**Background**

A specialist maker supplies kits for drone-building courses and hobby builders through dealers. Its customers buy motors, electronics and battery separately. It needs a bare quadcopter frame with landing gear, which customers assemble, wire, repair and fly outdoors from grass.

**Goals**

- Motor diagonal 450 mm, for 254 mm propellers, with at least 20 mm between neighbouring tips.
- At least 90 mm between the front propeller tips, for a forward camera's view.
- At least 100 mm free height under the battery carrier for slung equipment.
- Battery changed without tools, lying flat or on edge.
- A broken arm replaced with hand tools, leaving the other three fixed.
- Satellite receiver at least 30 mm above the autopilot's mounting level.
- Stands on a 20° slope, facing any way.

**Constraints**

- Volume: 1,000 frames a year. Factory cost: at most 70 euros.
- Frame mass: at most 650 g. Take-off mass: 1.5 kg.
- Fits a case of 440 × 350 × 255 mm inside, assembled, without motors or propellers.
- Motors: 2212 size, 55 g, 28 mm foot, M3 screws on 16 and 19 mm circles, up to 10 N thrust each.
- Hover is at 5,000 to 6,500 rpm. The arms' lowest upright resonance should lie above 120 Hz.
- Autopilot: M3 on a 30.5 mm square. Receiver and its wiring: 0.15 kg.
- Battery: 140 × 43 × 36 mm, 0.5 kg.
- A speed controller is tied to each arm. A power distribution board goes inside the body.
- Level landing at 3 g on take-off mass.
- Wires and bare boards lie against the structure. It must not chafe them, and its large surfaces must not short them.

The designer's answer:

**What the loads ask for**

Landing gives 1.5 × 9.8 × 3 / 2 = 22 N on each side of the gear. Each motor pulls 10 N upward, far out on an arm. The resonance target makes stiffness, more than strength, the hard part of the arms. The price aim pulls towards cheap sheet, bought spacers and few tools.

**A wide X for the camera**

A square layout on a 450 mm diagonal puts the motors 318 mm apart. That leaves 64 mm between the front propeller tips, which is too little. I set the arms 30° off the cross axis, on lines that start 36 mm either side of the centre. The motors then stand at ±177 and ±138 mm. The gap is 355 − 254 = 101 mm at the front and 277 − 254 = 23 mm along each side.

**Arms on edge**

A round tube of 15 × 13 mm has a second moment of area of 1,080 mm⁴ and needs clamps at both ends. An 8 × 20 mm bar has 850 mm⁴ lying flat and 5,330 mm⁴ standing on edge. I stand it on edge and make it from two 4 mm plates, so that nuts can lie captive between them. Each plate's nut pockets are 2.8 mm deep, so 3 mm plates would leave only 0.2 mm over them. The arm is heavier than a tube, but tabs locate it directly in the body. It steps up 27 mm on its way out. The upper edge starts to climb before the lower one, so the step is deeper than the rest.

Two M3 screws draw the plates together, and two 3 mm dowels keep their edges flush. A 50 × 6 mm slot takes the speed controller's ties.

**Carrying thrust into the body**

Each arm stands between two centre plates 20 mm apart, with tabs in both. Two M3 screws from below reach the captive nuts. Taken about the arm's inner end, 10 N at 180 mm is 1.8 N·m. If the outer screw held it alone, 22.5 mm from that end, it would pull 80 N, which is little for M3. Bending in the arm at that screw, nut pocket included, is under 5 MPa.

Four round spacers stand against each root's faces and hold it sideways. They are pushed against the arm before they are tightened, so the play in their holes takes up small errors. The holes' places follow the measured thickness of each batch of sheet.

**A motor seat that bears on the arm's underside**

Screwing the motor into the arm's top edge would put thrust into the laminate's edge. Instead, two 1.5 mm plates and four spacers form a box round the tip. Thrust lifts the box's floor against the arm's lower edge, so the screw that fixes the floor doesn't carry it.

The motor is bolted to the loose top plate, which is then screwed down from above. The M2.5 heads leave a 28.4 mm circle clear for the 28 mm foot. A notch 21 mm long and 4 mm deep in the arm clears the shaft clip and screw heads.

**Phenolic sheet for price, carbon for arms and lower plate**

Carbon-epoxy is several times stiffer and cuts on the same router, but it costs more and conducts. Phenolic laminate insulates and helps the price aim, so I use it for the legs and most plates and allow 50 MPa. The skids are bought carbon tube, 8 × 6 mm, away from the wiring.

The arms need more. Made from two 5 mm plates of 8 GPa phenolic laminate, an arm's stiffness would be 3 × 8,000 × 6,670 / 157³ = 41 N/mm. With 0.09 kg at the tip this gives 107 Hz for a rigid root, and a real root is lower. That lies in the hover range. The lower plate needs more too. In a drop from 100 mm with the skids free to slide, I estimate about 100 MPa in it, which could break phenolic sheet. Arms and lower plate are therefore carbon-epoxy. Their sheet is ordered with a ply of glass cloth on both faces, which insulates it without adding to its thickness.

The lower plate is 3 mm thick. I estimate 16 MPa in it at a 3 g landing, with local peaks of 26 MPa, still to be tested. At 2 mm, stress rises by (3/2)², and the peaks would reach 58 MPa. Carbon-epoxy would bear that, but the plate would bend 3.4 times as far, and the arms' resonance needs a stiff root. The upper plate is 2 mm.

**Autopilot, receiver and battery**

The autopilot sits on its own plate in a window of the upper plate, on four posts from the lower one. Mounted on the upper plate, it would have to come off with that plate at every arm repair. With the deck off, the small plate also lifts out to reach the distribution board. A deck on 35 mm posts raises the receiver.

The battery slides onto a tray hung on 50 mm posts and is held by straps. The posts leave 53 − 5.5 = 47.5 mm for a flat pack. On edge, the pack passes between the leg flanges, which are 40 mm apart.

**One leg a side**

Two legs a side would double the sockets and joints. One leg at mid-length leaves both ends of the battery bay open. With vertical legs 72 mm apart and the centre of gravity about 165 mm up, the craft would tip at atan(36/165) = 12°. Splaying the legs by 25° puts the skids 218 mm apart and raises this to 33°.

The leg is a 15 × 13 mm tube. Bending at the socket's mouth is 22 × 63 = 1,390 N·mm, and 1,390 / 144 mm³ is about 10 MPa. A bolt through socket and leg closes the socket's slit, sets the skid's heading and retains the leg. At the foot, two like halves clamp leg and skid, and pegs in them stop the leg twisting or pulling out. Foam sleeves meet the ground.

**Making a thousand a year**

Plates are routed, which needs no dedicated tooling. Inside corners have a radius of at least 1.1 mm, and corners at tabs and slots are relieved so that plates seat fully. Tumbling breaks the plates' edges, and the arms' outer edges are chamfered 0.4 mm to spare the wires. Epoxy varnish then seals the carbon edges that boards lie across: the arms' slots, the arms' outer edges beside them, and the lower plate's wire way.

Sockets and T-pieces are moulded in PA6-GF30. At 2,000 and 4,000 pieces a year, milling such shapes would cost too much, and one T-piece shape means one tool. The socket needs draft; its leg seat is reamed and its screw holes are drilled afterwards. Legs are sawn and drilled in jigs. Spacers, posts, screws and caps are stock parts.

**Assembly and repair**

Arms and landing gear are built first. Arms go onto the lower plate one by one, followed by spacers and tray posts. The upper plate drops over the tabs, then come the controller plate, deck, gear and tray. Screws without lock nuts take thread locker, the motor plates' only once the motors are on.

To change an arm, the builder takes out sixteen screws, lifts the upper plate and undoes two screws below. The other arms stay fixed. The gear comes off from below without opening the body. Wires pass through the plates' windows, and ties hold them.

**Check against the brief**

- Diagonal and side tip gap: met, 450 mm and 23 mm.
- Front tip gap: met, 101 mm.
- Free height: met, 112 mm under the tray's screw heads.
- Battery: met. The bay is 47.5 × 44.5 mm flat and 40 × 48 mm on edge. The customer adds the straps, which need no tools.
- Arm replacement: met.
- Receiver height: met, 36.5 mm from the autopilot's plate to the top of the deck.
- Slope: tipping is met by calculation, 33° sideways and about 35° lengthwise. Whether the foam slides at 20° is to be tested.
- Case: met, 394 × 312 × 228 mm.
- Frame mass: estimated at 490 to 550 g; to be weighed.
- Take-off mass: probably missed. Battery, motors, receiver and autopilot add about 920 g, which leaves only 30 to 90 g for speed controllers, propellers, distribution board and wiring. The arms' 4 mm plates already save about 50 g over 5 mm ones. They must get thinner still, held apart by blocks that take the nuts and dowels. How thin has to be worked out, together with the arms' stiffness sideways and in twist, and the model doesn't have this yet. If that saves too little, would the buyer accept a lighter battery and shorter flights?
- Motor and autopilot patterns: met. The motor slots take M3 screws from 6.6 to 9.5 mm off the axis, where 8 and 9.5 mm are needed, and the autopilot's M3 holes are on a 30.5 mm square.
- Speed controllers: met, tied through the arms' slots.
- Distribution board: to be tested with the customer's board. The body is 20 mm high inside, but the autopilot's posts leave only 25.5 mm between them. The buyer must be asked for the board's size; if it doesn't fit, those posts must be split to carry it.
- Thrust: the motor plate sees about 13 MPa and the arm under 5 MPa. With one motor pulling alone, I estimate at most 32 MPa in the lower plate; to be tested.
- 3 g landing: to be tested, on the estimates above.
- Insulation and chafing: met on plates and arms, on the carbon ones by their glass plies. Varnish covers the cut edges at the arms' slots and the lower plate's wire way, where boards can't avoid them. Screws, spacers and the carbon plates' other cut edges still conduct, so boards must stand clear of them.
- Resonance: not shown yet. The give of the root and of the motor plate must be worked out, then the whole measured. Taking 55 GPa for the carbon-epoxy, stiffness is 3 × 55,000 × 5,330 / 157³ = 227 N/mm. With 0.09 kg at the tip this gives about 250 Hz for a rigid root. A real root is lower, but it would have to give 3.4 times as much as the arm itself to bring this down to 120 Hz.
- Cost: not costed. Phenolic sheet, stock spacers and the single T-piece tool serve it; the carbon-epoxy arms and lower plate work against it and must be in the sum.

The arms' resonance must be measured on a built frame before free flight, since the root's give isn't in my sum. The brief sets no limit sideways, but there the same sum gives 51 Hz if an arm's two plates slide on each other and 101 Hz if they don't. That reaches into the hover range, so the measurement must cover it too, and the blocks between thinner arm plates must be sized to bring it clear of that range. The second weak spot is a hard drop. The carbon-epoxy lower plate gives less than phenolic sheet and passes a harder blow to the legs, so a drop test must show that plate and legs hold.

design.py (build123d, millimetres) builds the pieces and their assembly, and ends with product, the parts list, where each made piece names the folder of its shop programs. Its other words: bodies: what moves as one, the first standing still; joins: how the copies of a body hold; order: each copy with the way it comes from, and how far; carries: the load of its use; yearly: how many are made in a year; spec: the ratings, loads, sizes and flows of such a product; drives: what moves each axis; tools: tool points with their payload.

FILE: design.py
from math import cos, radians, sin, sqrt, tan

from build123d import *


# ---- Stock and fasteners
LAMINATE = "phenolic laminate"
STIFF_LAMINATE = "carbon fibre"  # carbon-epoxy sheet with an insulating ply of glass cloth on both faces: arms and lower plate
SHEET = 1.5
UPPER_SHEET = 2
LOWER_SHEET, LOWER_BEVEL = 3, 1
ARM_SHEET = 4  # set to each batch as measured: the tab slots and the root standoffs follow it
M3, M3_PITCH, M3_CLEAR = 3, 0.5, 3.2
M25, M25_PITCH, M25_CLEAR = 2.5, 0.45, 2.7
M2_CLEAR = 2.4
INSIDE_R = 1.1  # the least inside corner of a routed plate, and the reliefs at tabs and their slots
PRESS_NUT_D, PRESS_NUT_H, PRESS_NUT_SHANK, PRESS_NUT_SUNK = 5.56, 1.5, 4.2, 1.5  # KF2, M2.5 and M3; the 4.68 knurl is drawn at the hole's size

# ---- Standoffs and posts
STANDOFF_D, STANDOFF_LENGTH = 5, 20
POST_AF, POST_HEX, POST_WAIST = 5.5, 5, 4.8
DECK_POST_LENGTH, TRAY_POST_LENGTH = 35, 50
THREAD_DEPTH, CORE_DEPTH = 8, 10
END_CHAMFER = 0.3
DECK_GRID, TRAY_GRID = (50, 74), (53, 81)
CONTROLLER_GRID = 30.5  # the standard M3 flight controller pattern

# ---- Arms: u runs out along the arm from where its line crosses x = 0, v across it, h up from its root's lower edge
WHEELBASE = 450
ARM_ANGLE, ARM_OFFSET = 30, 36
MOTOR_U = sqrt((WHEELBASE / 2) ** 2 - (ARM_OFFSET * cos(radians(ARM_ANGLE))) ** 2) - ARM_OFFSET * sin(radians(ARM_ANGLE))
ARM_DEPTH, ARM_RISE = STANDOFF_LENGTH, 27
ARM_ROOT_U = 25
UPPER_BEND_U, LOWER_BEND_U, BEND_RUN, BEND_R = 73.5, 95, 11, 20
ARM_SLOT_U, ARM_SLOT = 176, (50, 6, 2.5)  # the speed controller lies across it: its edges and the arm's beside it are sealed with epoxy varnish
ARM_SCREWS = [(62.5, ARM_DEPTH / 2), (142, ARM_RISE + ARM_DEPTH / 2)]
ARM_BREAK = 0.4  # round the outer face: it leads the tabs into their slots and spares the wires
TAB, TAB_PLAY, TAB_LEAD = 10, 0.15, 0.6
LOWER_TAB = 6
ROOT_TAB_U = 39.5
TIP_TAB_U = MOTOR_U - 7  # clocks the motor box
MOTOR_NOTCH = (21, 4, 2)  # length, depth, corner: room for the motor's shaft clip and screw heads
FLANK_V = ARM_SHEET + STANDOFF_D / 2  # the root standoffs lie against the arm's faces and hold it sideways
ROOT_SCREWS = [(47.5, FLANK_V), (47.5, -FLANK_V), (30.5, FLANK_V), (33, -FLANK_V)]  # u, v
ROOT_TIES_U, TIP_TIE_U = (31.5, 47.5), MOTOR_U + 3.5  # M3 screws draw the lower plate and the box's floor onto the arm's lower edge
TIES = [*[(u, 0) for u in ROOT_TIES_U], (TIP_TIE_U, ARM_RISE)]  # u, h
TIE_LEDGE, TIE_REACH = 5.5, 12  # from that edge to the nut, and to the end of the screw's way
NUT_POCKET, NUT_POCKET_DEPTH = (8, 2.6), 2.8  # half an ISO 4032 M3 nut in each arm plate, its flats on the floors
DOWELS = [(ROOT_TAB_U, 13), (MOTOR_U + 10.5, ARM_RISE + 11.5)]  # keep the two plates' edges flush
DOWEL_D, DOWEL_LENGTH, DOWEL_DEPTH = 3, 6, 3.2  # ISO 2338 m6 in blind holes reamed H7

# ---- Motor box, about the motor's axis
BOX_INNER, BOX_HALF, BOX_RIM = -16.5, 8, 3.2
BOX_OUTER = 14.5
ARM_TIP_U = MOTOR_U + BOX_OUTER
BOX_SCREWS = [(u, v) for u in (BOX_INNER, BOX_OUTER) for v in (-BOX_HALF, BOX_HALF)]
BOX_DIP, BOX_DIP_HALF = 3.5, 6
MOTOR_BORE, MOTOR_SLOT = 7, (6.6, 9.5)  # 2212 motor face: M3 at 16 and 19 mm
MOTOR_MARK, MOTOR_MARK_D = -10, 2

# ---- Centre plates: the corners of the right half as x, y, radius, from the nose to the tail
HULL = [(0, -75.5, 5), (14, -84.5, 18), (31, -82, 10), (32, -70.5, INSIDE_R), (40, -71.5, 6), (51, -53, 12),
        (51, -17, 2), (53, -15, 2), (53, 15, 2), (51, 17, 2), (51, 29.5, 2), (46, 39, 12), (52, 49, 6), (48, 57, 20),
        (38.5, 73, 6), (23, 64, 2), (13, 70.5, 30)]
WINDOW, WINDOW_GAP, WINDOW_R = (40, 50), 1, 2
D_WINDOW, D_WINDOW_R = [(40.5, 17), (39.5, 30.5), (26.5, 31.5)], 2.5
SIDE_MOUNT_X, SIDE_SLOT, SIDE_HOLE = 38.5, (10, 14), 2.5
SLOT_W, SMALL_HOLE = 3, 2.2
TIE_HOLE = (28.5, 44)
VENT_X = -2  # the nose mount and the cross slots stand off the centre line
NOSE_Y, NOSE_BORE, NOSE_GRID = -60.5, 7, 20
STRAP_Y, STRAP_SLOT = 42, (32, 5)
TAIL_SLOTS_Y, TAIL_SLOT = (50, 56), (30, 2.5)
TAIL_SHORT_Y, TAIL_SHORT, TAIL_SHORT_PITCH = 62, 10, 18
LOBE_HOLES, LOBE_HOLE_D = [(22, -77), (16, -76.5), (11.5, -73), (19, -69), (15, -61.5), (10.5, -64.5), (10, -56)], 3
ROSETTE_Y = -46.5  # a bore and four sectors, as in the controller plate
GILLS = [((20, 24.5), (32, 19)), ((22, 30), (34, 24.5)), ((25, 35.5), (37, 30))]
LOWER_BORE = 12  # wire way, its edge sealed with epoxy varnish
CONTROLLER_BORE, SECTOR_R, SECTOR_ANGLE = 8, (8, 15), 27

# ---- Deck and tray
DECK, DECK_BORE = (60, 85, 5.5), 10
DECK_WINDOW = (9.5, 20, 10.5)  # apex, base, half width
DECK_HOLES, DECK_HOLE_D = [(35, 47), (45, 55)], 2.5
TRAY = (64, 90, 6)
TRAY_MIDDLE_SLOT, TRAY_SLOTS = 50, [(19, 8, 27), (26, 3, 27)]  # x, from y, to y
TRAY_HOLES = [(32, 64), (58, 64), (26, 10)]
TRAY_TAIL_Y, TRAY_TAIL_PITCH = 37, 13

# ---- Landing gear
SPLAY, LEG_X = 25, 36
LEG_D, LEG_LENGTH, SKID_D, SKID_LENGTH = 15, 156, 8, 250
TUBE_WALL = 1
DRAFT = 1
FLANGE_X, FLANGE_Y, FLANGE_T = 32, 34, 4
FLANGE_SCREWS = (21, 27)
SOCKET_AF, SOCKET_LENGTH = 21.5, 23
SOCKET_STOP = 5
SOCKET_SLIT, SOCKET_RELIEF, RELIEF_R, SOCKET_FILLET = 1.5, 14.5, 0.6, 1
CROSS_DEPTH, CROSS_HOLE = 9, M25_CLEAR  # an M2.5 bolt through socket and leg shuts the slit, sets the skid's heading and keeps the leg in; the leg's hole is placed from its top end
LEAD_IN, SEAT_STOCK, SEAT_DRAFT = 0.5, 0.05, 0.6
TEE_GAP, TEE_HEIGHT = 0.5, 25
TEE_STOP, TEE_BAND_Y, TEE_EASE, TEE_SIDE_PLAY = 11.5, 19, 0.1, 0.05  # the leg is gripped by a band at the ears only, so the halves also shut on the skid
KEY_Y, KEY_D, KEY_H, KEY_HOLE = 16, 3.4, 1.3, 3.6  # a peg in each half keys the leg against twist and pull
TEE_BOSS_D, TEE_RIM_D, TEE_RIM_H = 18, 19.4, 2.5
TEE_TAPER_Y, TEE_TAPER_ANGLE, TEE_BLEND = 12, 15, 1.5
TEE_BAR_D, TEE_BAR_LENGTH, TEE_BEAD_X, TEE_BEAD_W, TEE_BEAD_H = 12, 40, 17, 2.4, 0.4
EAR_D, EAR_T, EAR_PITCH, EAR_Y = 7.4, 3, 23, 21
TEE_SCREW_Y, TEE_TRAP_Z = 7.8, 4.5
TEE_TRAP_AF = 4  # the M2 nut's own size at the floor: its screw draws it down the draft, and its corners hold it
TEE_HOLLOW_Y, TEE_WEB = 5.7, 6.6
SLEEVE_D, SLEEVE_LENGTH = 17, 96
SLEEVE_BORE = 7  # stretched over the skid
GROOVE_D, GROOVE_W, GROOVE_PITCH, GROOVES = 14, 4, 20, 4
CAP_D, CAP_LENGTH, CAP_R, CAP_TAPER = 9.4, 10, 2, 0.1
CAP_BORE, CAP_END, CAP_LEAD = 7.6, 1, 0.3  # stretched over the skid

# ---- Heights
SKID_Z = SLEEVE_D / 2
LEG_REACH = TEE_STOP + LEG_LENGTH + SOCKET_STOP
LOWER_Z = SKID_Z + LEG_REACH * cos(radians(SPLAY))
ARM_Z = LOWER_Z + LOWER_SHEET
UPPER_Z = ARM_Z + ARM_DEPTH
DECK_Z = UPPER_Z + UPPER_SHEET + DECK_POST_LENGTH
TRAY_Z = LOWER_Z - TRAY_POST_LENGTH - SHEET

ON_BASE = (Align.CENTER, Align.CENTER, Align.MIN)
UNDER_TOP = (Align.CENTER, Align.CENTER, Align.MAX)
QUADRANTS = [(1, 1), (-1, 1), (-1, -1), (1, -1)]
ARM_FRAMES = [Location((0, j * ARM_OFFSET, 0), (0, 0, j * (90 - i * (90 - ARM_ANGLE)))) for i, j in QUADRANTS]


def four(x, y):
    """A point and its mirror images in both axes."""
    return [(i * x, j * y) for i, j in QUADRANTS]


def along_arm(u, v):
    """x and y of a point on the rear right arm."""
    a = radians(ARM_ANGLE)
    return u * cos(a) - v * sin(a), ARM_OFFSET + u * sin(a) + v * cos(a)


ROOT_POINTS = [p for uv in ROOT_SCREWS for p in four(*along_arm(*uv))]
TIE_POINTS = [p for u in ROOT_TIES_U for p in four(*along_arm(u, 0))]
DECK_POINTS = four(DECK_GRID[0] / 2, DECK_GRID[1] / 2)
TRAY_POINTS = four(TRAY_GRID[0] / 2, TRAY_GRID[1] / 2)
CONTROLLER_POINTS = four(CONTROLLER_GRID / 2, CONTROLLER_GRID / 2)
FLANGE_POINTS = four(FLANGE_SCREWS[0] / 2, FLANGE_SCREWS[1] / 2)
FLANGE_PLANE = Plane.XY.rotated((0, SPLAY, 0))  # the flange's top, in the socket's coordinates


def rounded(corners):
    """A polygon through (x, y, radius) corners."""
    with BuildSketch(mode=Mode.PRIVATE) as shape:
        Polygon(*[c[:2] for c in corners], align=None)
        for x, y, r in corners:
            if r:
                fillet(shape.vertices().sort_by_distance((x, y, 0))[0], r)
    face = shape.sketch.face()
    return face if face.normal_at().Z > 0 else -face


def hull():
    return rounded(HULL + [(-x, y, r) for x, y, r in reversed(HULL) if x])


def tab_slot(tab):
    """The slot for an arm's tab, with its corners relieved for the cutter."""
    length, width = tab + TAB_PLAY, 2 * ARM_SHEET + TAB_PLAY
    with BuildSketch(mode=Mode.PRIVATE) as slot:
        Rectangle(length, width)
        with GridLocations(length - 1.3 * INSIDE_R, width - 1.3 * INSIDE_R, 2, 2):
            Circle(INSIDE_R)
    return slot.sketch


def d_window(i, j):
    a, b, c = [(i * x, j * y) for x, y in D_WINDOW]
    with BuildSketch(mode=Mode.PRIVATE) as window:
        with BuildLine():
            ThreePointArc(a, b, c)
            Line(c, a)
        make_face()
        fillet(window.vertices(), D_WINDOW_R)
    return window.sketch


def rosette():
    """A bore with four sectors round it."""
    inner, outer = SECTOR_R
    with BuildSketch(mode=Mode.PRIVATE) as window:
        half = 2 * outer * tan(radians(SECTOR_ANGLE))
        Polygon((0, 0), (2 * outer, -half), (2 * outer, half), align=None)
        Circle(outer, mode=Mode.INTERSECT)
        Circle(inner, mode=Mode.SUBTRACT)
        fillet(window.vertices(), INSIDE_R)
    with BuildSketch(mode=Mode.PRIVATE) as openings:
        Circle(CONTROLLER_BORE / 2)
        with PolarLocations(0, 4):
            add(window.sketch)
    return openings.sketch


def centre_plate_blank(tab, posts):
    """What both centre plates share: the outline, the tab slots and the holes for standoffs and posts."""
    outline, slot = hull(), tab_slot(tab)
    with BuildSketch(mode=Mode.PRIVATE) as blank:
        add(outline)
        with Locations(*[frame * Pos(ROOT_TAB_U, 0) for frame in ARM_FRAMES]):
            add(slot, mode=Mode.SUBTRACT)
        with Locations(*ROOT_POINTS, *posts):
            Circle(M3_CLEAR / 2, mode=Mode.SUBTRACT)
    return blank.sketch


def make_upper_plate():
    blank, windows = centre_plate_blank(TAB, DECK_POINTS), [d_window(i, j) for i, j in QUADRANTS]
    with BuildPart() as plate:
        with BuildSketch():
            add(blank)
            RectangleRounded(*WINDOW, WINDOW_R, mode=Mode.SUBTRACT)
            add(windows, mode=Mode.SUBTRACT)
            with Locations((SIDE_MOUNT_X, 0), (-SIDE_MOUNT_X, 0)):
                Circle(SIDE_HOLE / 2, mode=Mode.SUBTRACT)
                with PolarLocations(sum(SIDE_SLOT) / 2, 4, 45):
                    SlotCenterToCenter(SIDE_SLOT[1] - SIDE_SLOT[0], SLOT_W, mode=Mode.SUBTRACT)
            with Locations(*four(*TIE_HOLE)):
                Circle(SMALL_HOLE / 2, mode=Mode.SUBTRACT)
            with Locations((VENT_X, NOSE_Y)):
                Circle(NOSE_BORE / 2, mode=Mode.SUBTRACT)
                with GridLocations(NOSE_GRID, NOSE_GRID, 2, 2):
                    Circle(SMALL_HOLE / 2, mode=Mode.SUBTRACT)
            with Locations((VENT_X, STRAP_Y), (VENT_X, -STRAP_Y)):
                SlotOverall(*STRAP_SLOT, mode=Mode.SUBTRACT)
            with Locations(*[(VENT_X, y) for y in TAIL_SLOTS_Y]):
                SlotOverall(*TAIL_SLOT, mode=Mode.SUBTRACT)
            with Locations((0, TAIL_SHORT_Y)), GridLocations(TAIL_SHORT_PITCH, 0, 2, 1):
                SlotOverall(TAIL_SHORT, TAIL_SLOT[1], mode=Mode.SUBTRACT)
        extrude(amount=UPPER_SHEET)
    return plate.part


def make_lower_plate():
    blank, openings = centre_plate_blank(LOWER_TAB, TRAY_POINTS), rosette()
    with BuildPart() as plate:
        with BuildSketch():
            add(blank)
            Circle(LOWER_BORE / 2, mode=Mode.SUBTRACT)
            with Locations(*CONTROLLER_POINTS, *TIE_POINTS):
                Circle(M3_CLEAR / 2, mode=Mode.SUBTRACT)
            with Locations((LEG_X, 0), (-LEG_X, 0)):
                Circle(LEG_D / 2 - TUBE_WALL, mode=Mode.SUBTRACT)
                with Locations(*FLANGE_POINTS):
                    Circle(PRESS_NUT_SHANK / 2, mode=Mode.SUBTRACT)
            with Locations(*[(i * x, y) for x, y in LOBE_HOLES for i in (1, -1)]):
                Circle(LOBE_HOLE_D / 2, mode=Mode.SUBTRACT)
            with Locations((0, ROSETTE_Y), (0, -ROSETTE_Y)):
                add(openings, mode=Mode.SUBTRACT)
            for start, end in GILLS:
                for a, b in zip(four(*start), four(*end)):
                    SlotCenterPoint((Vector(a) + Vector(b)) / 2, b, SLOT_W, mode=Mode.SUBTRACT)
        extrude(amount=LOWER_SHEET)
        chamfer(plate.faces().sort_by(Axis.Z)[0].outer_wire().edges(), LOWER_BEVEL)
    return plate.part


def make_controller_plate():
    """An island, flush in the upper plate's window."""
    openings = rosette()
    with BuildPart() as plate:
        with BuildSketch():
            RectangleRounded(WINDOW[0] - 2 * WINDOW_GAP, WINDOW[1] - 2 * WINDOW_GAP, WINDOW_R - WINDOW_GAP)
            add(openings, mode=Mode.SUBTRACT)
            with Locations(*CONTROLLER_POINTS):
                Circle(M3_CLEAR / 2, mode=Mode.SUBTRACT)
        extrude(amount=UPPER_SHEET)
    return plate.part


def make_deck():
    apex, base, half = DECK_WINDOW
    window = rounded([(apex, 0, INSIDE_R), (base, -half, INSIDE_R), (base, half, INSIDE_R)])
    with BuildPart() as plate:
        with BuildSketch():
            RectangleRounded(*DECK)
            Circle(DECK_BORE / 2, mode=Mode.SUBTRACT)
            with PolarLocations(0, 4):
                add(window, mode=Mode.SUBTRACT)
            for grid in DECK_HOLES:
                with GridLocations(*grid, 2, 2):
                    Circle(DECK_HOLE_D / 2, mode=Mode.SUBTRACT)
            with Locations(*DECK_POINTS):
                Circle(M3_CLEAR / 2, mode=Mode.SUBTRACT)
        extrude(amount=SHEET)
    return plate.part


def make_battery_tray():
    with BuildPart() as plate:
        with BuildSketch():
            RectangleRounded(*TRAY)
            SlotOverall(TRAY_MIDDLE_SLOT, SLOT_W, rotation=90, mode=Mode.SUBTRACT)
            for x, start, end in TRAY_SLOTS:
                with Locations(*four(x, (start + end) / 2)):
                    SlotOverall(end - start, SLOT_W, rotation=90, mode=Mode.SUBTRACT)
            for grid in TRAY_HOLES:
                with GridLocations(*grid, 2, 2):
                    Circle(SMALL_HOLE / 2, mode=Mode.SUBTRACT)
            with Locations((0, TRAY_TAIL_Y)), GridLocations(TRAY_TAIL_PITCH, 0, 3, 1):
                Circle(SMALL_HOLE / 2, mode=Mode.SUBTRACT)
            with Locations(*TRAY_POINTS):
                Circle(M3_CLEAR / 2, mode=Mode.SUBTRACT)
        extrude(amount=SHEET)
    return plate.part


def arm_profile(hole):
    """An arm from the side: x is u and y is h. Its tabs enter both centre plates and the motor box's floor."""
    top, notch_length, notch_depth, notch_r = ARM_RISE + ARM_DEPTH, *MOTOR_NOTCH
    outline = rounded([(ARM_ROOT_U, 0, 1), (LOWER_BEND_U, 0, BEND_R), (LOWER_BEND_U + BEND_RUN, ARM_RISE, BEND_R),
                       (ARM_TIP_U, ARM_RISE, TAB_LEAD), (ARM_TIP_U, top, TAB_LEAD),
                       (UPPER_BEND_U + BEND_RUN, top, BEND_R), (UPPER_BEND_U, ARM_DEPTH, BEND_R), (ARM_ROOT_U, ARM_DEPTH, 1)])
    tabs = [(ROOT_TAB_U, 0, LOWER_TAB, LOWER_SHEET), (ROOT_TAB_U, ARM_DEPTH, TAB, UPPER_SHEET), (TIP_TAB_U, ARM_RISE, LOWER_TAB, SHEET)]
    with BuildSketch(mode=Mode.PRIVATE) as profile:
        add(outline)
        for u, h, length, through in tabs:
            with Locations((u, h)):
                RectangleRounded(length, 2 * through, TAB_LEAD)
                with GridLocations(length + 2 * INSIDE_R, 0, 2, 1):
                    Circle(INSIDE_R, mode=Mode.SUBTRACT)  # lets the plate seat on the arm's edge
        with Locations((MOTOR_U, top)):
            RectangleRounded(notch_length, 2 * notch_depth, notch_r, mode=Mode.SUBTRACT)
        with Locations((ARM_SLOT_U, ARM_RISE + ARM_DEPTH / 2)):
            RectangleRounded(*ARM_SLOT, mode=Mode.SUBTRACT)
        with Locations(*ARM_SCREWS):
            Circle(hole / 2, mode=Mode.SUBTRACT)
    return profile.sketch


def arm_pockets():
    """What is sunk into an arm plate's inner face, as (sketch, depth): the ways of the tie screws, and the pockets of their nuts."""
    with BuildSketch(mode=Mode.PRIVATE) as ways:
        with Locations(*[(u, h + TIE_REACH / 2) for u, h in TIES]):
            SlotCenterToCenter(TIE_REACH, M3_CLEAR, rotation=90)
    with BuildSketch(mode=Mode.PRIVATE) as pockets:
        with Locations(*[(u, h + TIE_LEDGE) for u, h in TIES]):
            RectangleRounded(*NUT_POCKET, INSIDE_R, align=(Align.CENTER, Align.MIN))
    return [(ways.sketch, M3_CLEAR / 2), (pockets.sketch, NUT_POCKET_DEPTH)]


def arm_plate(hole, side):
    """Half an arm. Its inner face lies on z = 0, and the plate on that side of it."""
    profile, pockets = arm_profile(hole), arm_pockets()
    with BuildPart() as plate:
        extrude(profile, amount=ARM_SHEET, dir=(0, 0, side))
        chamfer(plate.faces().sort_by(Axis((0, 0, 0), (0, 0, side)))[-1].outer_wire().edges(), ARM_BREAK)
        for sketch, depth in pockets:
            extrude(sketch, amount=depth, dir=(0, 0, side), mode=Mode.SUBTRACT)
        with Locations(*[Plane(origin=p, z_dir=(0, 0, -side)) for p in DOWELS]):
            CounterSinkHole(DOWEL_D / 2, DOWEL_D / 2 + END_CHAMFER, DOWEL_DEPTH, 90)
    return plate.part


def make_arm_plate():
    return arm_plate(M3_CLEAR, 1)


def make_arm_nut_plate():
    return arm_plate(PRESS_NUT_SHANK, -1)


def motor_box_blank():
    inner, outer, half = BOX_INNER - BOX_RIM, BOX_OUTER + BOX_RIM, BOX_HALF + BOX_RIM
    side = [(inner, half, BOX_RIM), (outer, half, BOX_RIM), (outer, BOX_DIP_HALF, BOX_RIM)]
    outline = rounded(side + [(outer - BOX_DIP, 0, BOX_RIM)] + [(u, -v, r) for u, v, r in reversed(side)])
    with BuildSketch(mode=Mode.PRIVATE) as blank:
        add(outline)
        with Locations(*BOX_SCREWS):
            Circle(M25_CLEAR / 2, mode=Mode.SUBTRACT)
    return blank.sketch


def make_motor_plate():
    """The buyer bolts the motor to the loose plate, and the plate to its standoffs from above."""
    blank = motor_box_blank()
    with BuildPart() as plate:
        with BuildSketch():
            add(blank)
            Circle(MOTOR_BORE / 2, mode=Mode.SUBTRACT)
            with PolarLocations(sum(MOTOR_SLOT) / 2, 4, 45):
                SlotCenterToCenter(MOTOR_SLOT[1] - MOTOR_SLOT[0], M3_CLEAR, mode=Mode.SUBTRACT)
            with Locations((MOTOR_MARK, 0)):
                Circle(MOTOR_MARK_D / 2, mode=Mode.SUBTRACT)
        extrude(amount=SHEET)
    return plate.part


def make_motor_box_floor():
    blank, slot = motor_box_blank(), tab_slot(LOWER_TAB)
    with BuildPart() as plate:
        with BuildSketch():
            add(blank)
            with Locations((TIP_TAB_U - MOTOR_U, 0)):
                add(slot, mode=Mode.SUBTRACT)
            with Locations((TIP_TIE_U - MOTOR_U, 0)):
                Circle(M3_CLEAR / 2, mode=Mode.SUBTRACT)
        extrude(amount=SHEET)
    return plate.part


def tube(d, length):
    with BuildPart() as part:
        with BuildSketch():
            Circle(d / 2)
            Circle(d / 2 - TUBE_WALL, mode=Mode.SUBTRACT)
        extrude(amount=length)
    return part.part


def make_leg():
    blank = tube(LEG_D, LEG_LENGTH)
    with BuildPart() as leg:
        add(blank)
        with Locations((0, 0, KEY_Y - TEE_STOP)):
            Cylinder(KEY_HOLE / 2, 2 * LEG_D, rotation=(0, 90, 0), mode=Mode.SUBTRACT)
        with Locations((0, 0, LEG_LENGTH + SOCKET_STOP - CROSS_DEPTH)):
            Cylinder(CROSS_HOLE / 2, 2 * LEG_D, rotation=(90, 0, 0), mode=Mode.SUBTRACT)
    return leg.part


def socket_body():
    """The socket's outside. The leg's axis is z, +x points outward, the origin lies in the flange's top."""
    slope, rise = tan(radians(DRAFT)), SOCKET_AF * tan(radians(SPLAY)) + 1
    with BuildPart(mode=Mode.PRIVATE) as body:
        with BuildSketch(FLANGE_PLANE):
            with Locations((-FLANGE_T / 2, 0)):
                Rectangle(FLANGE_X + FLANGE_T, FLANGE_Y)
        extrude(amount=-FLANGE_T, taper=2 * DRAFT)
        split(bisect_by=Plane(origin=FLANGE_PLANE.from_local_coords((-FLANGE_X / 2, 0)), z_dir=(1, 0, slope)))  # the inner edge follows the mould's pull
        with BuildSketch(Plane.XY.offset(rise)):
            RegularPolygon(SOCKET_AF / 2 + slope * (rise + SOCKET_LENGTH / 2), 8, major_radius=False, rotation=22.5)
        extrude(amount=-rise - SOCKET_LENGTH, taper=DRAFT)
        split(bisect_by=FLANGE_PLANE, keep=Keep.BOTTOM)
        under_flange = [e for e in body.edges() if all(abs(FLANGE_PLANE.to_local_coords(e @ t).Z + FLANGE_T) < 0.01 for t in (0, 1))]
        fillet([e for e in under_flange if e.length < SOCKET_AF / 2], SOCKET_FILLET)
    return body.part


def socket_bore(reamed):
    """The leg's seat, from below: lead-in, seat and shoulder. It is cored with draft, then reamed to size."""
    r, mouth = LEG_D / 2, LEG_D / 2 + LEAD_IN
    low = r if reamed else r - SEAT_STOCK
    high = r if reamed else low - (SOCKET_LENGTH - SOCKET_STOP) * tan(radians(SEAT_DRAFT))
    with BuildPart(mode=Mode.PRIVATE) as bore:
        with BuildSketch(Plane.XZ):
            Polygon((0, -SOCKET_LENGTH), (mouth, -SOCKET_LENGTH), (low, mouth - low - SOCKET_LENGTH), (high, -SOCKET_STOP), (0, -SOCKET_STOP), align=None)
        revolve(axis=Axis.Z)
    return bore.part


def socket_openings():
    """From above: the wire way into the leg, the slit that the bolt shuts, and the round-ended relief opposite it."""
    high = SOCKET_LENGTH / 2
    with BuildPart(mode=Mode.PRIVATE) as openings:
        for reach, depth in ((SOCKET_AF / 2 + 0.2, SOCKET_RELIEF), (-FLANGE_X / 2, SOCKET_LENGTH)):
            with BuildSketch(Plane.XY.offset(-depth)):
                with Locations((reach / 2, 0)):
                    Rectangle(abs(reach), SOCKET_SLIT)
            extrude(amount=depth + high, taper=-0.6 * DRAFT)
            if depth < SOCKET_LENGTH:
                fillet(openings.edges().filter_by(Axis.X).group_by(Axis.Z)[0], RELIEF_R)
        with BuildSketch(Plane.XY.offset(-SOCKET_STOP)):
            Circle(LEG_D / 2 - TUBE_WALL)
        extrude(amount=SOCKET_STOP + high, taper=-DRAFT)
    return openings.part


def make_leg_socket():
    body, bore, openings = socket_body(), socket_bore(reamed=True), socket_openings()
    with BuildPart() as socket:
        add(body)
        add(bore, mode=Mode.SUBTRACT)
        add(openings, mode=Mode.SUBTRACT)
        with BuildSketch(FLANGE_PLANE):
            with Locations(*FLANGE_POINTS):
                Circle(M25_CLEAR / 2)
        extrude(amount=-FLANGE_T, mode=Mode.SUBTRACT)
        with Locations((0, 0, -CROSS_DEPTH)):
            Cylinder(CROSS_HOLE / 2, 2 * SOCKET_AF, rotation=(90, 0, 0), mode=Mode.SUBTRACT)
    return socket.part


def tee_hollows():
    """The seats of leg and skid in a T-piece, less the peg, and the two pockets beside its middle screw."""
    leg, skid, end = LEG_D / 2, SKID_D / 2, TEE_BAR_LENGTH / 2
    with BuildPart(mode=Mode.PRIVATE) as hollows:
        with BuildSketch():
            Polygon((0, TEE_HOLLOW_Y), (leg - TUBE_WALL - 0.2, TEE_HOLLOW_Y + 0.2), (leg - TUBE_WALL, TEE_STOP), (0, TEE_STOP), align=None)
        revolve(axis=Axis.Y)
        with BuildSketch():
            with Locations((0, TEE_STOP)):
                Rectangle(TEE_WEB, 2 * TEE_STOP)
        extrude(amount=leg, taper=-DRAFT, mode=Mode.SUBTRACT)
        with BuildSketch():
            Polygon((0, TEE_STOP), (leg, TEE_STOP), (leg, TEE_HEIGHT - LEAD_IN), (leg + LEAD_IN, TEE_HEIGHT + LEAD_IN), (0, TEE_HEIGHT + LEAD_IN), align=None)
        revolve(axis=Axis.Y)
        with BuildSketch(Plane.XZ.offset(-TEE_STOP)):
            with Locations((0, TEE_EASE)):
                Circle(leg + TEE_SIDE_PLAY)
        extrude(amount=TEE_STOP - TEE_BAND_Y)
        with BuildSketch(Plane.XY.offset(leg - KEY_H)):
            with Locations((0, KEY_Y)):
                Circle(KEY_D / 2)
        extrude(amount=2 * KEY_H, taper=-DRAFT, mode=Mode.SUBTRACT)
        with BuildSketch():
            mouth = [(end - LEAD_IN, skid), (end + LEAD_IN, skid + LEAD_IN), (end + LEAD_IN, 0)]
            Polygon(*[(-x, r) for x, r in reversed(mouth)], *mouth, align=None)
        revolve(axis=Axis.X)
    return hollows.part


def make_tee_half():
    """The skid runs along x and the leg along y; the other half lies below z = 0."""
    boss, rim, bar, end, slope = TEE_BOSS_D / 2, TEE_RIM_D / 2, TEE_BAR_D / 2, TEE_BAR_LENGTH / 2, tan(radians(DRAFT))
    hollows = tee_hollows()
    with BuildPart() as half:
        with BuildSketch():
            Polygon((0, -boss), (boss, -boss), (boss, TEE_HEIGHT - TEE_RIM_H - (rim - boss)), (rim, TEE_HEIGHT - TEE_RIM_H), (rim, TEE_HEIGHT), (0, TEE_HEIGHT), align=None)
        revolve(axis=Axis.Y)
        Cylinder(bar, TEE_BOSS_D + 4 * TEE_BLEND, rotation=(0, 90, 0))
        fillet(half.edges().filter_by(GeomType.BSPLINE), TEE_BLEND)
        with BuildSketch(Plane.YZ):  # the boss runs out into the bar
            with BuildLine():
                foot = CenterArc((0, 0), bar + TEE_BEAD_H, 90 + TEE_TAPER_ANGLE, 90 - TEE_TAPER_ANGLE)
                Polyline(foot @ 1, (TEE_HEIGHT, 0), (TEE_HEIGHT - slope * TEE_BOSS_D, TEE_BOSS_D),
                         (TEE_TAPER_Y, TEE_BOSS_D), (TEE_TAPER_Y, boss + TEE_BEAD_H), foot @ 0)
            make_face()
        extrude(amount=end, both=True, mode=Mode.INTERSECT)
        with BuildSketch():
            with BuildLine():
                for x in (-TEE_BEAD_X, TEE_BEAD_X):
                    ThreePointArc((x - TEE_BEAD_W / 2, bar), (x, bar + TEE_BEAD_H), (x + TEE_BEAD_W / 2, bar))
                inner, outer = TEE_BEAD_X - TEE_BEAD_W / 2, TEE_BEAD_X + TEE_BEAD_W / 2
                Line((-inner, bar), (inner, bar))
                Polyline((outer, bar), (end - slope * bar, bar), (end, 0), (-end, 0), (slope * bar - end, bar), (-outer, bar))
            make_face()
        revolve(axis=Axis.X)
        with BuildSketch():
            with Locations((0, EAR_Y)):
                SlotCenterToCenter(EAR_PITCH, EAR_D)
        extrude(amount=EAR_T + TEE_GAP / 2, taper=DRAFT)
        split(bisect_by=Plane.XY.offset(TEE_GAP / 2))
        add(hollows, mode=Mode.SUBTRACT)
        with BuildSketch(Plane.XY.offset(TEE_TRAP_Z)):  # takes the M2 head in one half and its nut in the other
            with Locations((0, TEE_SCREW_Y)):
                RegularPolygon(TEE_TRAP_AF / 2, 6, major_radius=False)
        extrude(amount=boss, taper=-DRAFT, mode=Mode.SUBTRACT)
        with Locations((0, TEE_SCREW_Y), (EAR_PITCH / 2, EAR_Y), (-EAR_PITCH / 2, EAR_Y)):
            Cylinder(M2_CLEAR / 2, TEE_TRAP_Z, align=ON_BASE, mode=Mode.SUBTRACT)
    return half.part


def make_sleeve():
    with BuildPart() as sleeve:
        with BuildSketch(Plane.XZ):
            with Locations((SLEEVE_BORE / 2, 0)):
                Rectangle((SLEEVE_D - SLEEVE_BORE) / 2, SLEEVE_LENGTH, align=Align.MIN)
            with Locations((SLEEVE_D / 2, SLEEVE_LENGTH / 2)), GridLocations(0, GROOVE_PITCH, 1, GROOVES):
                Rectangle(SLEEVE_D - GROOVE_D, GROOVE_W, mode=Mode.SUBTRACT)
        revolve(axis=Axis.Z)
    return sleeve.part


# ---- Bought parts
def tapped_hole(d, pitch):
    """Down from z = 0: mouth, thread, core hole and the drill's point."""
    core = d - pitch
    with BuildPart(mode=Mode.PRIVATE) as hole:
        with BuildSketch(Plane.XZ):
            Polygon((0, 0), (0, -CORE_DEPTH - 0.3 * core), (core / 2, -CORE_DEPTH), (core / 2, -THREAD_DEPTH),
                    (d / 2, -THREAD_DEPTH), (d / 2, -0.1), (d / 2 + 0.1, 0), align=None)
        revolve(axis=Axis.Z)
    return hole.part


def round_standoff(d, pitch):
    hole = tapped_hole(d, pitch)
    with BuildPart() as standoff:
        Cylinder(STANDOFF_D / 2, STANDOFF_LENGTH, align=ON_BASE)
        chamfer(standoff.edges().filter_by(GeomType.CIRCLE), END_CHAMFER)
        with Locations(Pos(0, 0, STANDOFF_LENGTH), Rot(180, 0, 0)):
            add(hole, mode=Mode.SUBTRACT)
    return standoff.part


def post(length):
    """A round waist between two hexagon ends."""
    hole, corner, waist, flat = tapped_hole(M3, M3_PITCH), POST_AF / sqrt(3), POST_WAIST / 2, POST_AF / 2 - END_CHAMFER
    half = [(flat, 0), (corner + 0.1, corner + 0.1 - flat), (corner + 0.1, POST_HEX), (waist, POST_HEX + corner + 0.1 - waist)]
    with BuildPart() as part:
        with BuildSketch():
            RegularPolygon(POST_AF / 2, 6, major_radius=False)
        extrude(amount=length)
        with BuildSketch(Plane.XZ):
            Polygon((0, 0), *half, *[(r, length - z) for r, z in reversed(half)], (0, length), align=None)
        revolve(axis=Axis.Z, mode=Mode.INTERSECT)
        with Locations(Pos(0, 0, length), Rot(180, 0, 0)):
            add(hole, mode=Mode.SUBTRACT)
    return part.part


def make_standoff():
    return round_standoff(M3, M3_PITCH)


def make_box_standoff():
    return round_standoff(M25, M25_PITCH)


def make_deck_post():
    return post(DECK_POST_LENGTH)


def make_tray_post():
    return post(TRAY_POST_LENGTH)


def make_skid():
    return tube(SKID_D, SKID_LENGTH)


def make_cap():
    """The mouth is at z = 0."""
    with BuildPart() as cap:
        Cone(CAP_D / 2, CAP_D / 2 - CAP_TAPER, CAP_LENGTH, align=ON_BASE)
        fillet(cap.edges().filter_by(GeomType.CIRCLE).sort_by(Axis.Z)[-1], CAP_R)
        Cone(CAP_BORE / 2, CAP_BORE / 2 - CAP_TAPER, CAP_LENGTH - CAP_END, align=ON_BASE, mode=Mode.SUBTRACT)
        chamfer(cap.edges().filter_by(GeomType.CIRCLE).group_by(Axis.Z)[0].sort_by(SortBy.RADIUS)[0], CAP_LEAD)
    return cap.part


def button_screw(d, length):
    """ISO 7380."""
    head, height, key = {3: (5.7, 1.65, 2), 2.5: (4.7, 1.4, 1.5)}[d]
    with BuildPart() as screw:
        with BuildSketch(Plane.XZ):
            with BuildLine():
                rim, crown = (head / 2, 0.15 * height), (0.6 * key, height)
                Polyline(crown, (0, height), (0, -length), (0.38 * d, -length), (d / 2, 0.12 * d - length), (d / 2, 0), (head / 2, 0), rim)
                RadiusArc(rim, crown, -0.6 * head)
            make_face()
        revolve(axis=Axis.Z)
        with BuildSketch(Plane.XY.offset(height)):
            RegularPolygon(key / 2, 6, major_radius=False)
        extrude(amount=-0.6 * height, mode=Mode.SUBTRACT)
    return screw.part


def cap_screw(d, length):
    """ISO 4762."""
    head, key = {2: (3.8, 1.5), 2.5: (4.5, 2)}[d]
    with BuildPart() as screw:
        Cylinder(head / 2, d, align=ON_BASE)
        Cylinder(d / 2, length, align=UNDER_TOP)
        ends = screw.edges().filter_by(GeomType.CIRCLE).sort_by(Axis.Z)
        chamfer([ends[0], ends[-1]], 0.1 * d)
        with BuildSketch(Plane.XY.offset(d)):
            RegularPolygon(key / 2, 6, major_radius=False)
        extrude(amount=-0.55 * d, mode=Mode.SUBTRACT)
    return screw.part


def nylon_insert_nut(d, flats, height, collar):
    """ISO 10511."""
    with BuildPart() as nut:
        with BuildSketch():
            RegularPolygon(flats / 2, 6, major_radius=False)
        extrude(amount=height)
        with Locations((0, 0, height)):
            Cone(0.47 * flats, 0.4 * flats, collar, align=ON_BASE)
        Hole(d / 2)
    return nut.part


def hexagon_nut(d, flats, height):
    """ISO 4032."""
    with BuildPart() as nut:
        with BuildSketch():
            RegularPolygon(flats / 2, 6, major_radius=False)
        extrude(amount=height)
        Hole(d / 2)
    return nut.part


def broaching_nut(d):
    with BuildPart() as nut:
        Cylinder(PRESS_NUT_D / 2, PRESS_NUT_H, align=ON_BASE)
        Cylinder(PRESS_NUT_SHANK / 2, PRESS_NUT_SUNK, align=UNDER_TOP)
        Hole(d / 2)
    return nut.part


def make_dowel():
    """ISO 2338."""
    with BuildPart() as pin:
        Cylinder(DOWEL_D / 2, DOWEL_LENGTH, align=ON_BASE)
        chamfer(pin.edges().filter_by(GeomType.CIRCLE), END_CHAMFER)
    return pin.part


# ---- Places
FLIP = Rot(180, 0, 0)
ARMS = [Pos(0, 0, ARM_Z) * frame * Rot(90, 0, 0) for frame in ARM_FRAMES]  # z points to the screw heads' side
BOXES = [Pos(0, 0, ARM_Z + ARM_RISE) * frame * Pos(MOTOR_U, 0) for frame in ARM_FRAMES]
ARM_TIES = [at * Pos(*p) * Rot(-90, 0, 0) for at in ARMS for p in TIES]  # on the arm's lower edge, z up
BOX_POSTS = [box * Pos(*p) for box in BOXES for p in BOX_SCREWS]
BODY_POSTS = [Pos(*p, ARM_Z) for p in ROOT_POINTS + CONTROLLER_POINTS]
DECK_POSTS = [Pos(*p, UPPER_Z + UPPER_SHEET) for p in DECK_POINTS]
TRAY_POSTS = [Pos(*p, TRAY_Z + SHEET) * Rot(0, 0, 30) for p in TRAY_POINTS]  # held with their flats to the battery while they are tightened
SIDES = [Rot(0, 0, turn) * Pos(LEG_X, 0, LOWER_Z) for turn in (0, 180)]
SOCKETS = [side * Rot(0, -SPLAY, 0) for side in SIDES]
CLAMPS = [socket * Pos(0, 0, -CROSS_DEPTH) * Rot(90, 0, 0) for socket in SOCKETS]
FEET = [socket * Pos(0, 0, -LEG_REACH) * Plane.YZ.location for socket in SOCKETS]  # x along the skid, y up the leg, z outward
SKID_HALVES = [foot * Rot(0, turn, 0) for foot in FEET for turn in (90, -90)]
EARS = [foot * Pos(i * EAR_PITCH / 2, EAR_Y) for foot in FEET for i in (1, -1)]
EAR_FACE, CLAMP_FACE = EAR_T + TEE_GAP / 2, SOCKET_AF / 2 + tan(radians(DRAFT)) * (SOCKET_LENGTH / 2 - CROSS_DEPTH)


def below(sheet=SHEET):
    """A screw up through a plate into a post's foot or an arm's edge."""
    return Pos(0, 0, -sheet) * FLIP


def above(length, sheet=SHEET):
    """A screw down through a plate into a post's top."""
    return Pos(0, 0, length + sheet)

if __name__ == "__main__":
    arm, arm_nut_side, motor_plate, box_floor = make_arm_plate(), make_arm_nut_plate(), make_motor_plate(), make_motor_box_floor()
    standoff, box_standoff, deck_post, tray_post = make_standoff(), make_box_standoff(), make_deck_post(), make_tray_post()
    socket, leg, tee, skid, sleeve, cap = make_leg_socket(), make_leg(), make_tee_half(), make_skid(), make_sleeve(), make_cap()
    screw, arm_screw, tie_screw, small_screw = button_screw(3, 8), button_screw(3, 10), button_screw(3, 12), button_screw(2.5, 8)
    clamp_screw, ear_screw, tee_screw = cap_screw(2.5, 25), cap_screw(2, 10), cap_screw(2, 16)
    press_nut, flange_nut, tie_nut, dowel = broaching_nut(M3), broaching_nut(M25), hexagon_nut(3, 5.5, 2.4), make_dowel()
    lock_nut, tee_nut = nylon_insert_nut(2.5, 5, 2, 0.75), nylon_insert_nut(2, 4, 1.6, 0.6)
    assembly = Compound(children=[
        Pos(0, 0, LOWER_Z) * make_lower_plate(),  # Lower plate-1
        Pos(0, 0, UPPER_Z) * make_upper_plate(),  # Upper plate-1
        Pos(0, 0, UPPER_Z) * make_controller_plate(),  # Controller plate-1
        Pos(0, 0, DECK_Z) * make_deck(),  # Deck-1
        Pos(0, 0, TRAY_Z) * make_battery_tray(),  # Battery tray-1
        *[at * arm for at in ARMS],  # Arm plate
        *[at * arm_nut_side for at in ARMS],  # Arm nut plate
        *[at * Pos(*p, ARM_SHEET) * arm_screw for at in ARMS for p in ARM_SCREWS],  # Arm screw
        *[at * Pos(*p, -ARM_SHEET) * FLIP * press_nut for at in ARMS for p in ARM_SCREWS],  # Press nut
        *[at * Pos(*p, -DOWEL_LENGTH / 2) * dowel for at in ARMS for p in DOWELS],  # Dowel
        *[at * Pos(0, 0, TIE_LEDGE) * tie_nut for at in ARM_TIES],  # Tie nut
        *[at * below(sheet) * tie_screw for at, sheet in zip(ARM_TIES, 4 * [LOWER_SHEET, LOWER_SHEET, SHEET])],  # Tie screw
        *[at * Pos(0, 0, ARM_DEPTH) * motor_plate for at in BOXES],  # Motor plate
        *[at * Pos(0, 0, -SHEET) * box_floor for at in BOXES],  # Motor box floor
        *[at * box_standoff for at in BOX_POSTS],  # Box standoff
        *[at * below() * small_screw for at in BOX_POSTS],  # Box screw
        *[at * above(STANDOFF_LENGTH) * small_screw for at in BOX_POSTS],  # Box screw
        *[at * standoff for at in BODY_POSTS],  # Standoff
        *[at * deck_post for at in DECK_POSTS],  # Deck post
        *[at * tray_post for at in TRAY_POSTS],  # Tray post
        *[at * below(LOWER_SHEET) * screw for at in BODY_POSTS],  # Frame screw
        *[at * below(UPPER_SHEET) * screw for at in DECK_POSTS],  # Frame screw
        *[at * below() * screw for at in TRAY_POSTS],  # Frame screw
        *[at * above(STANDOFF_LENGTH, UPPER_SHEET) * screw for at in BODY_POSTS],  # Frame screw
        *[at * above(DECK_POST_LENGTH) * screw for at in DECK_POSTS],  # Frame screw
        *[at * above(TRAY_POST_LENGTH, LOWER_SHEET) * screw for at in TRAY_POSTS],  # Frame screw
        *[at * socket for at in SOCKETS],  # Leg socket
        *[at * Pos(*p, LOWER_SHEET) * flange_nut for at in SIDES for p in FLANGE_POINTS],  # Flange nut
        *[at * Pos(*p) * below(FLANGE_T) * small_screw for at in SIDES for p in FLANGE_POINTS],  # Flange screw
        *[at * Pos(0, 0, CLAMP_FACE) * clamp_screw for at in CLAMPS],  # Clamp screw
        *[at * Pos(0, 0, -CLAMP_FACE) * FLIP * Rot(0, 0, -SPLAY) * lock_nut for at in CLAMPS],  # Lock nut
        *[at * Pos(0, 0, -SOCKET_STOP - LEG_LENGTH) * leg for at in SOCKETS],  # Leg
        *[at * Rot(0, turn, 0) * tee for at in FEET for turn in (0, 180)],  # Tee half
        *[at * Pos(0, 0, EAR_FACE) * ear_screw for at in EARS],  # Ear screw
        *[at * Pos(0, TEE_SCREW_Y, TEE_TRAP_Z) * tee_screw for at in FEET],  # Tee screw
        *[at * Pos(0, 0, -EAR_FACE) * FLIP * Rot(0, 0, 30) * tee_nut for at in EARS],  # Tee nut
        *[at * Pos(0, TEE_SCREW_Y, -TEE_TRAP_Z) * FLIP * tee_nut for at in FEET],  # Tee nut
        *[at * Rot(0, 90, 0) * Pos(0, 0, -SKID_LENGTH / 2) * skid for at in FEET],  # Skid
        *[at * Pos(0, 0, TEE_BAR_LENGTH / 2) * sleeve for at in SKID_HALVES],  # Sleeve
        *[at * Pos(0, 0, SKID_LENGTH / 2 + CAP_END - CAP_LENGTH) * cap for at in SKID_HALVES],  # Cap
    ])


def copies(name, first, count):
    return [f"{name}-{first + k}" for k in range(count)]


def put(names, way, travel=25):
    return {"put": names, "from": [round(c, 6) for c in way], "travel": travel}


def way(place, axis):
    """The direction in the product of one of a place's own axes."""
    return (place * Pos(*axis)).position - place.position


def arm_steps(k):
    heads, first = way(ARMS[k], (0, 0, 1)), 4 * k + 1
    return [{"put": [f"Arm nut plate-{k + 1}"]},
            put(copies("Press nut", 2 * k + 1, 2), -heads),
            put(copies("Dowel", 2 * k + 1, 2) + copies("Tie nut", 3 * k + 1, 3), heads),
            put([f"Arm plate-{k + 1}"], heads),
            put(copies("Arm screw", 2 * k + 1, 2), heads),
            put([f"Motor box floor-{k + 1}"], DOWN),
            put([f"Tie screw-{3 * k + 3}"], DOWN),
            put(copies("Box standoff", first, 4), UP),
            put(copies("Box screw", first, 4), DOWN),
            put([f"Motor plate-{k + 1}"], UP),
            put(copies("Box screw", len(BOX_POSTS) + first, 4), UP)]


def gear_steps(k):
    along, up, out = (way(FEET[k], axis) for axis in ((1, 0, 0), (0, 1, 0), (0, 0, 1)))
    clamp = way(CLAMPS[k], (0, 0, 1))
    return [{"put": [f"Tee half-{2 * k + 2}"]},
            put([f"Skid-{k + 1}"], out),
            put([f"Leg-{k + 1}"], out),
            put([f"Tee half-{2 * k + 1}"], out),
            put([f"Tee nut-{k + 5}"], -out),
            put(copies("Ear screw", 2 * k + 1, 2) + [f"Tee screw-{k + 1}"], out),
            put(copies("Tee nut", 2 * k + 1, 2), -out),
            put([f"Sleeve-{2 * k + 1}"], along, 110), put([f"Sleeve-{2 * k + 2}"], -along, 110),
            put([f"Cap-{2 * k + 1}"], along), put([f"Cap-{2 * k + 2}"], -along),
            put([f"Leg socket-{k + 1}"], up, 30),
            put([f"Clamp screw-{k + 1}"], clamp, 30), put([f"Lock nut-{k + 1}"], -clamp)]


def spacer(name, d, pitch, length, grams):
    """A stock aluminium spacer, tapped at both ends."""
    ends = ((0, THREAD_DEPTH), (length, length - THREAD_DEPTH))
    return {"bought": f"{name} M{d} x {length}, female both ends", "material": "aluminium 6061-T6", "finish": ANODISED, "grams": grams,
            "threads": [{"male": False, "d": d, "pitch": pitch, "from": [0, 0, a], "to": [0, 0, b]} for a, b in ends]}


def pressed_nut(d, pitch):
    return {"bought": f"knurled broaching nut KF2-M{d}", "finish": BLACK, "material": "steel", "grams": 0.3,
            "threads": [{"male": False, "d": d, "pitch": pitch, "from": [0, 0, -PRESS_NUT_SUNK], "to": [0, 0, PRESS_NUT_H]}]}


UP, DOWN = (0, 0, 1), (0, 0, -1)
# Frame screws are numbered post by post (arm roots, controller, deck, tray): first those from below, then those from above.
ROOT, CONTROLLER, DECK_FIRST, TRAY_FIRST, TOP_SCREWS = 1, 17, 21, 25, 28
BATTERY_KG, THRUST = 0.5, 10  # a 5200 mAh pack, which slides in flat or on edge (the bay is 47.5 x 44.5, or 40 x 48); newtons from one 2212 motor
FLYING_KG, LANDING_G = 1.5, 3
CARBON, NYLON, ANODISED, BLACK = "#343436 plastic", "#262628 plastic", "black anodised", "blackened steel"

product = {
    "name": "Carbon quadcopter frame with landing gear",
    "yearly": 1000,
    "pieces": {
        "Lower plate": {"folder": "lower_plate", "material": STIFF_LAMINATE, "finish": CARBON},
        "Upper plate": {"folder": "upper_plate", "material": LAMINATE, "finish": CARBON},
        "Controller plate": {"folder": "controller_plate", "material": LAMINATE, "finish": CARBON},
        "Deck": {"folder": "deck", "material": LAMINATE, "finish": CARBON},
        "Battery tray": {"folder": "battery_tray", "material": LAMINATE, "finish": CARBON},
        "Arm plate": {"folder": "arm_plate", "material": STIFF_LAMINATE, "finish": CARBON},
        "Arm nut plate": {"folder": "arm_nut_plate", "material": STIFF_LAMINATE, "finish": CARBON},
        "Motor plate": {"folder": "motor_plate", "material": LAMINATE, "finish": CARBON},
        "Motor box floor": {"folder": "motor_box_floor", "material": LAMINATE, "finish": CARBON},
        "Leg socket": {"folder": "leg_socket", "material": "PA6-GF30", "finish": NYLON},
        "Tee half": {"folder": "tee_half", "material": "PA6-GF30", "finish": NYLON},
        "Leg": {"folder": "leg", "material": LAMINATE, "finish": CARBON},
        "Sleeve": {"folder": "sleeve", "material": "foam", "finish": "black foam", "inside": "#d02838 plastic"},  # black foam over a red core
        "Skid": {"bought": f"roll-wrapped 3K carbon tube {SKID_D} x {SKID_D - 2 * TUBE_WALL} x {SKID_LENGTH}", "material": "carbon fibre", "finish": CARBON, "grams": 8.5},
        "Cap": {"bought": f"soft push-on end cap for {SKID_D} mm tube", "material": "TPE", "finish": "black plastic", "grams": 0.3},
        "Standoff": spacer("round standoff", M3, M3_PITCH, STANDOFF_LENGTH, 0.7),
        "Box standoff": spacer("round standoff", M25, M25_PITCH, STANDOFF_LENGTH, 0.8),
        "Deck post": spacer("waisted hexagon standoff", M3, M3_PITCH, DECK_POST_LENGTH, 1.6),
        "Tray post": spacer("waisted hexagon standoff", M3, M3_PITCH, TRAY_POST_LENGTH, 2.3),
        # Screws without a lock nut take medium thread locker (the motor plates' only once the motors are on), which is not listed as a piece
        "Frame screw": {"bought": "ISO7380 M3x8", "finish": BLACK},
        "Box screw": {"bought": "ISO7380 M2.5x8", "finish": BLACK},
        "Arm screw": {"bought": "ISO7380 M3x10", "finish": BLACK},
        "Press nut": pressed_nut(M3, M3_PITCH),
        "Dowel": {"bought": f"ISO2338 {DOWEL_D}x{DOWEL_LENGTH}"},
        "Tie screw": {"bought": "ISO7380 M3x12", "finish": BLACK},
        "Tie nut": {"bought": "ISO4032 M3"},
        "Flange screw": {"bought": "ISO7380 M2.5x8", "finish": BLACK},
        "Flange nut": pressed_nut(M25, M25_PITCH),
        "Clamp screw": {"bought": "ISO4762 M2.5x25", "finish": BLACK},
        "Lock nut": {"bought": "ISO10511 M2.5", "finish": BLACK},
        "Ear screw": {"bought": "ISO4762 M2x10", "finish": "stainless steel"},
        "Tee screw": {"bought": "ISO4762 M2x16", "finish": BLACK},
        "Tee nut": {"bought": "ISO10511 M2", "finish": BLACK},
    },
    "bodies": {"frame": ["Lower plate-1"]},
    "drives": [],  # the frame has no moving joint; its buyer adds the motors, boards, wires and battery
    "tools": [{"on": "Battery tray-1", "at": [0, 0, TRAY_Z + SHEET], "payload_kg": BATTERY_KG}],
    "carries": [{"on": ["Battery tray-1"], "newtons": 9.8 * BATTERY_KG}, {"on": ["Deck-1"], "newtons": 1.5},
                {"on": copies("Motor plate", 1, 4), "newtons": 3}],
    "spec": {
        "size": [394, 312, 228],
        "grams": 520,
        "mates": [["Controller plate-1", f"holes {CONTROLLER_GRID}"]],
        "loads": [{"on": plate, "newtons": THRUST, "way": UP} for plate in copies("Motor plate", 1, 4)]
        + [{"on": skid, "newtons": round(9.8 * FLYING_KG * LANDING_G / 2), "way": UP} for skid in copies("Skid", 1, 2)],
    },
    "joins": [
        *[[f"Press nut-{n + 1}", f"Arm nut plate-{n // 2 + 1}", "press"] for n in range(8)],
        *[[nut, "Lower plate-1", "press"] for nut in copies("Flange nut", 1, 8)],
        *[[f"{held}-{n // 2 + 1}", f"Tee half-{n + 1}", "clamp"] for n in range(4) for held in ("Leg", "Skid")],
        *[[f"{soft}-{n + 1}", f"Skid-{n // 2 + 1}", "press"] for n in range(4) for soft in ("Sleeve", "Cap")],  # stretch fits
    ],
    "order": [
        *[{"group": f"arm {k + 1}", "steps": arm_steps(k)} for k in range(4)],
        *[{"group": f"gear {k + 1}", "steps": gear_steps(k)} for k in range(2)],
        {"group": "top", "steps": [{"put": ["Upper plate-1"]}, put(copies("Deck post", 1, 4), UP), put(copies("Frame screw", DECK_FIRST, 4), DOWN)]},
        {"put": ["Lower plate-1"]},
        put(copies("Flange nut", 1, 8), UP),
        *[step for k in range(4) for step in (put([f"@arm {k + 1}"], UP, 30), put(copies("Tie screw", 3 * k + 1, 2), DOWN))],
        put(copies("Standoff", ROOT, 20), UP),
        put(copies("Frame screw", ROOT, 20), DOWN),
        put(copies("Tray post", 1, 4), DOWN),
        put(copies("Frame screw", TOP_SCREWS + TRAY_FIRST, 4), UP),
        put(["@top"], UP, 40),
        put(copies("Frame screw", TOP_SCREWS + ROOT, 16), UP),
        put(["Controller plate-1"], UP, 40),
        put(copies("Frame screw", TOP_SCREWS + CONTROLLER, 4), UP),
        put(["Deck-1"], UP),
        put(copies("Frame screw", TOP_SCREWS + DECK_FIRST, 4), UP),
        *[step for k in range(2) for step in (put([f"@gear {k + 1}"], DOWN), put(copies("Flange screw", 4 * k + 1, 4), DOWN))],
        put(["Battery tray-1"], DOWN),
        put(copies("Frame screw", TRAY_FIRST, 4), DOWN),
    ],
}
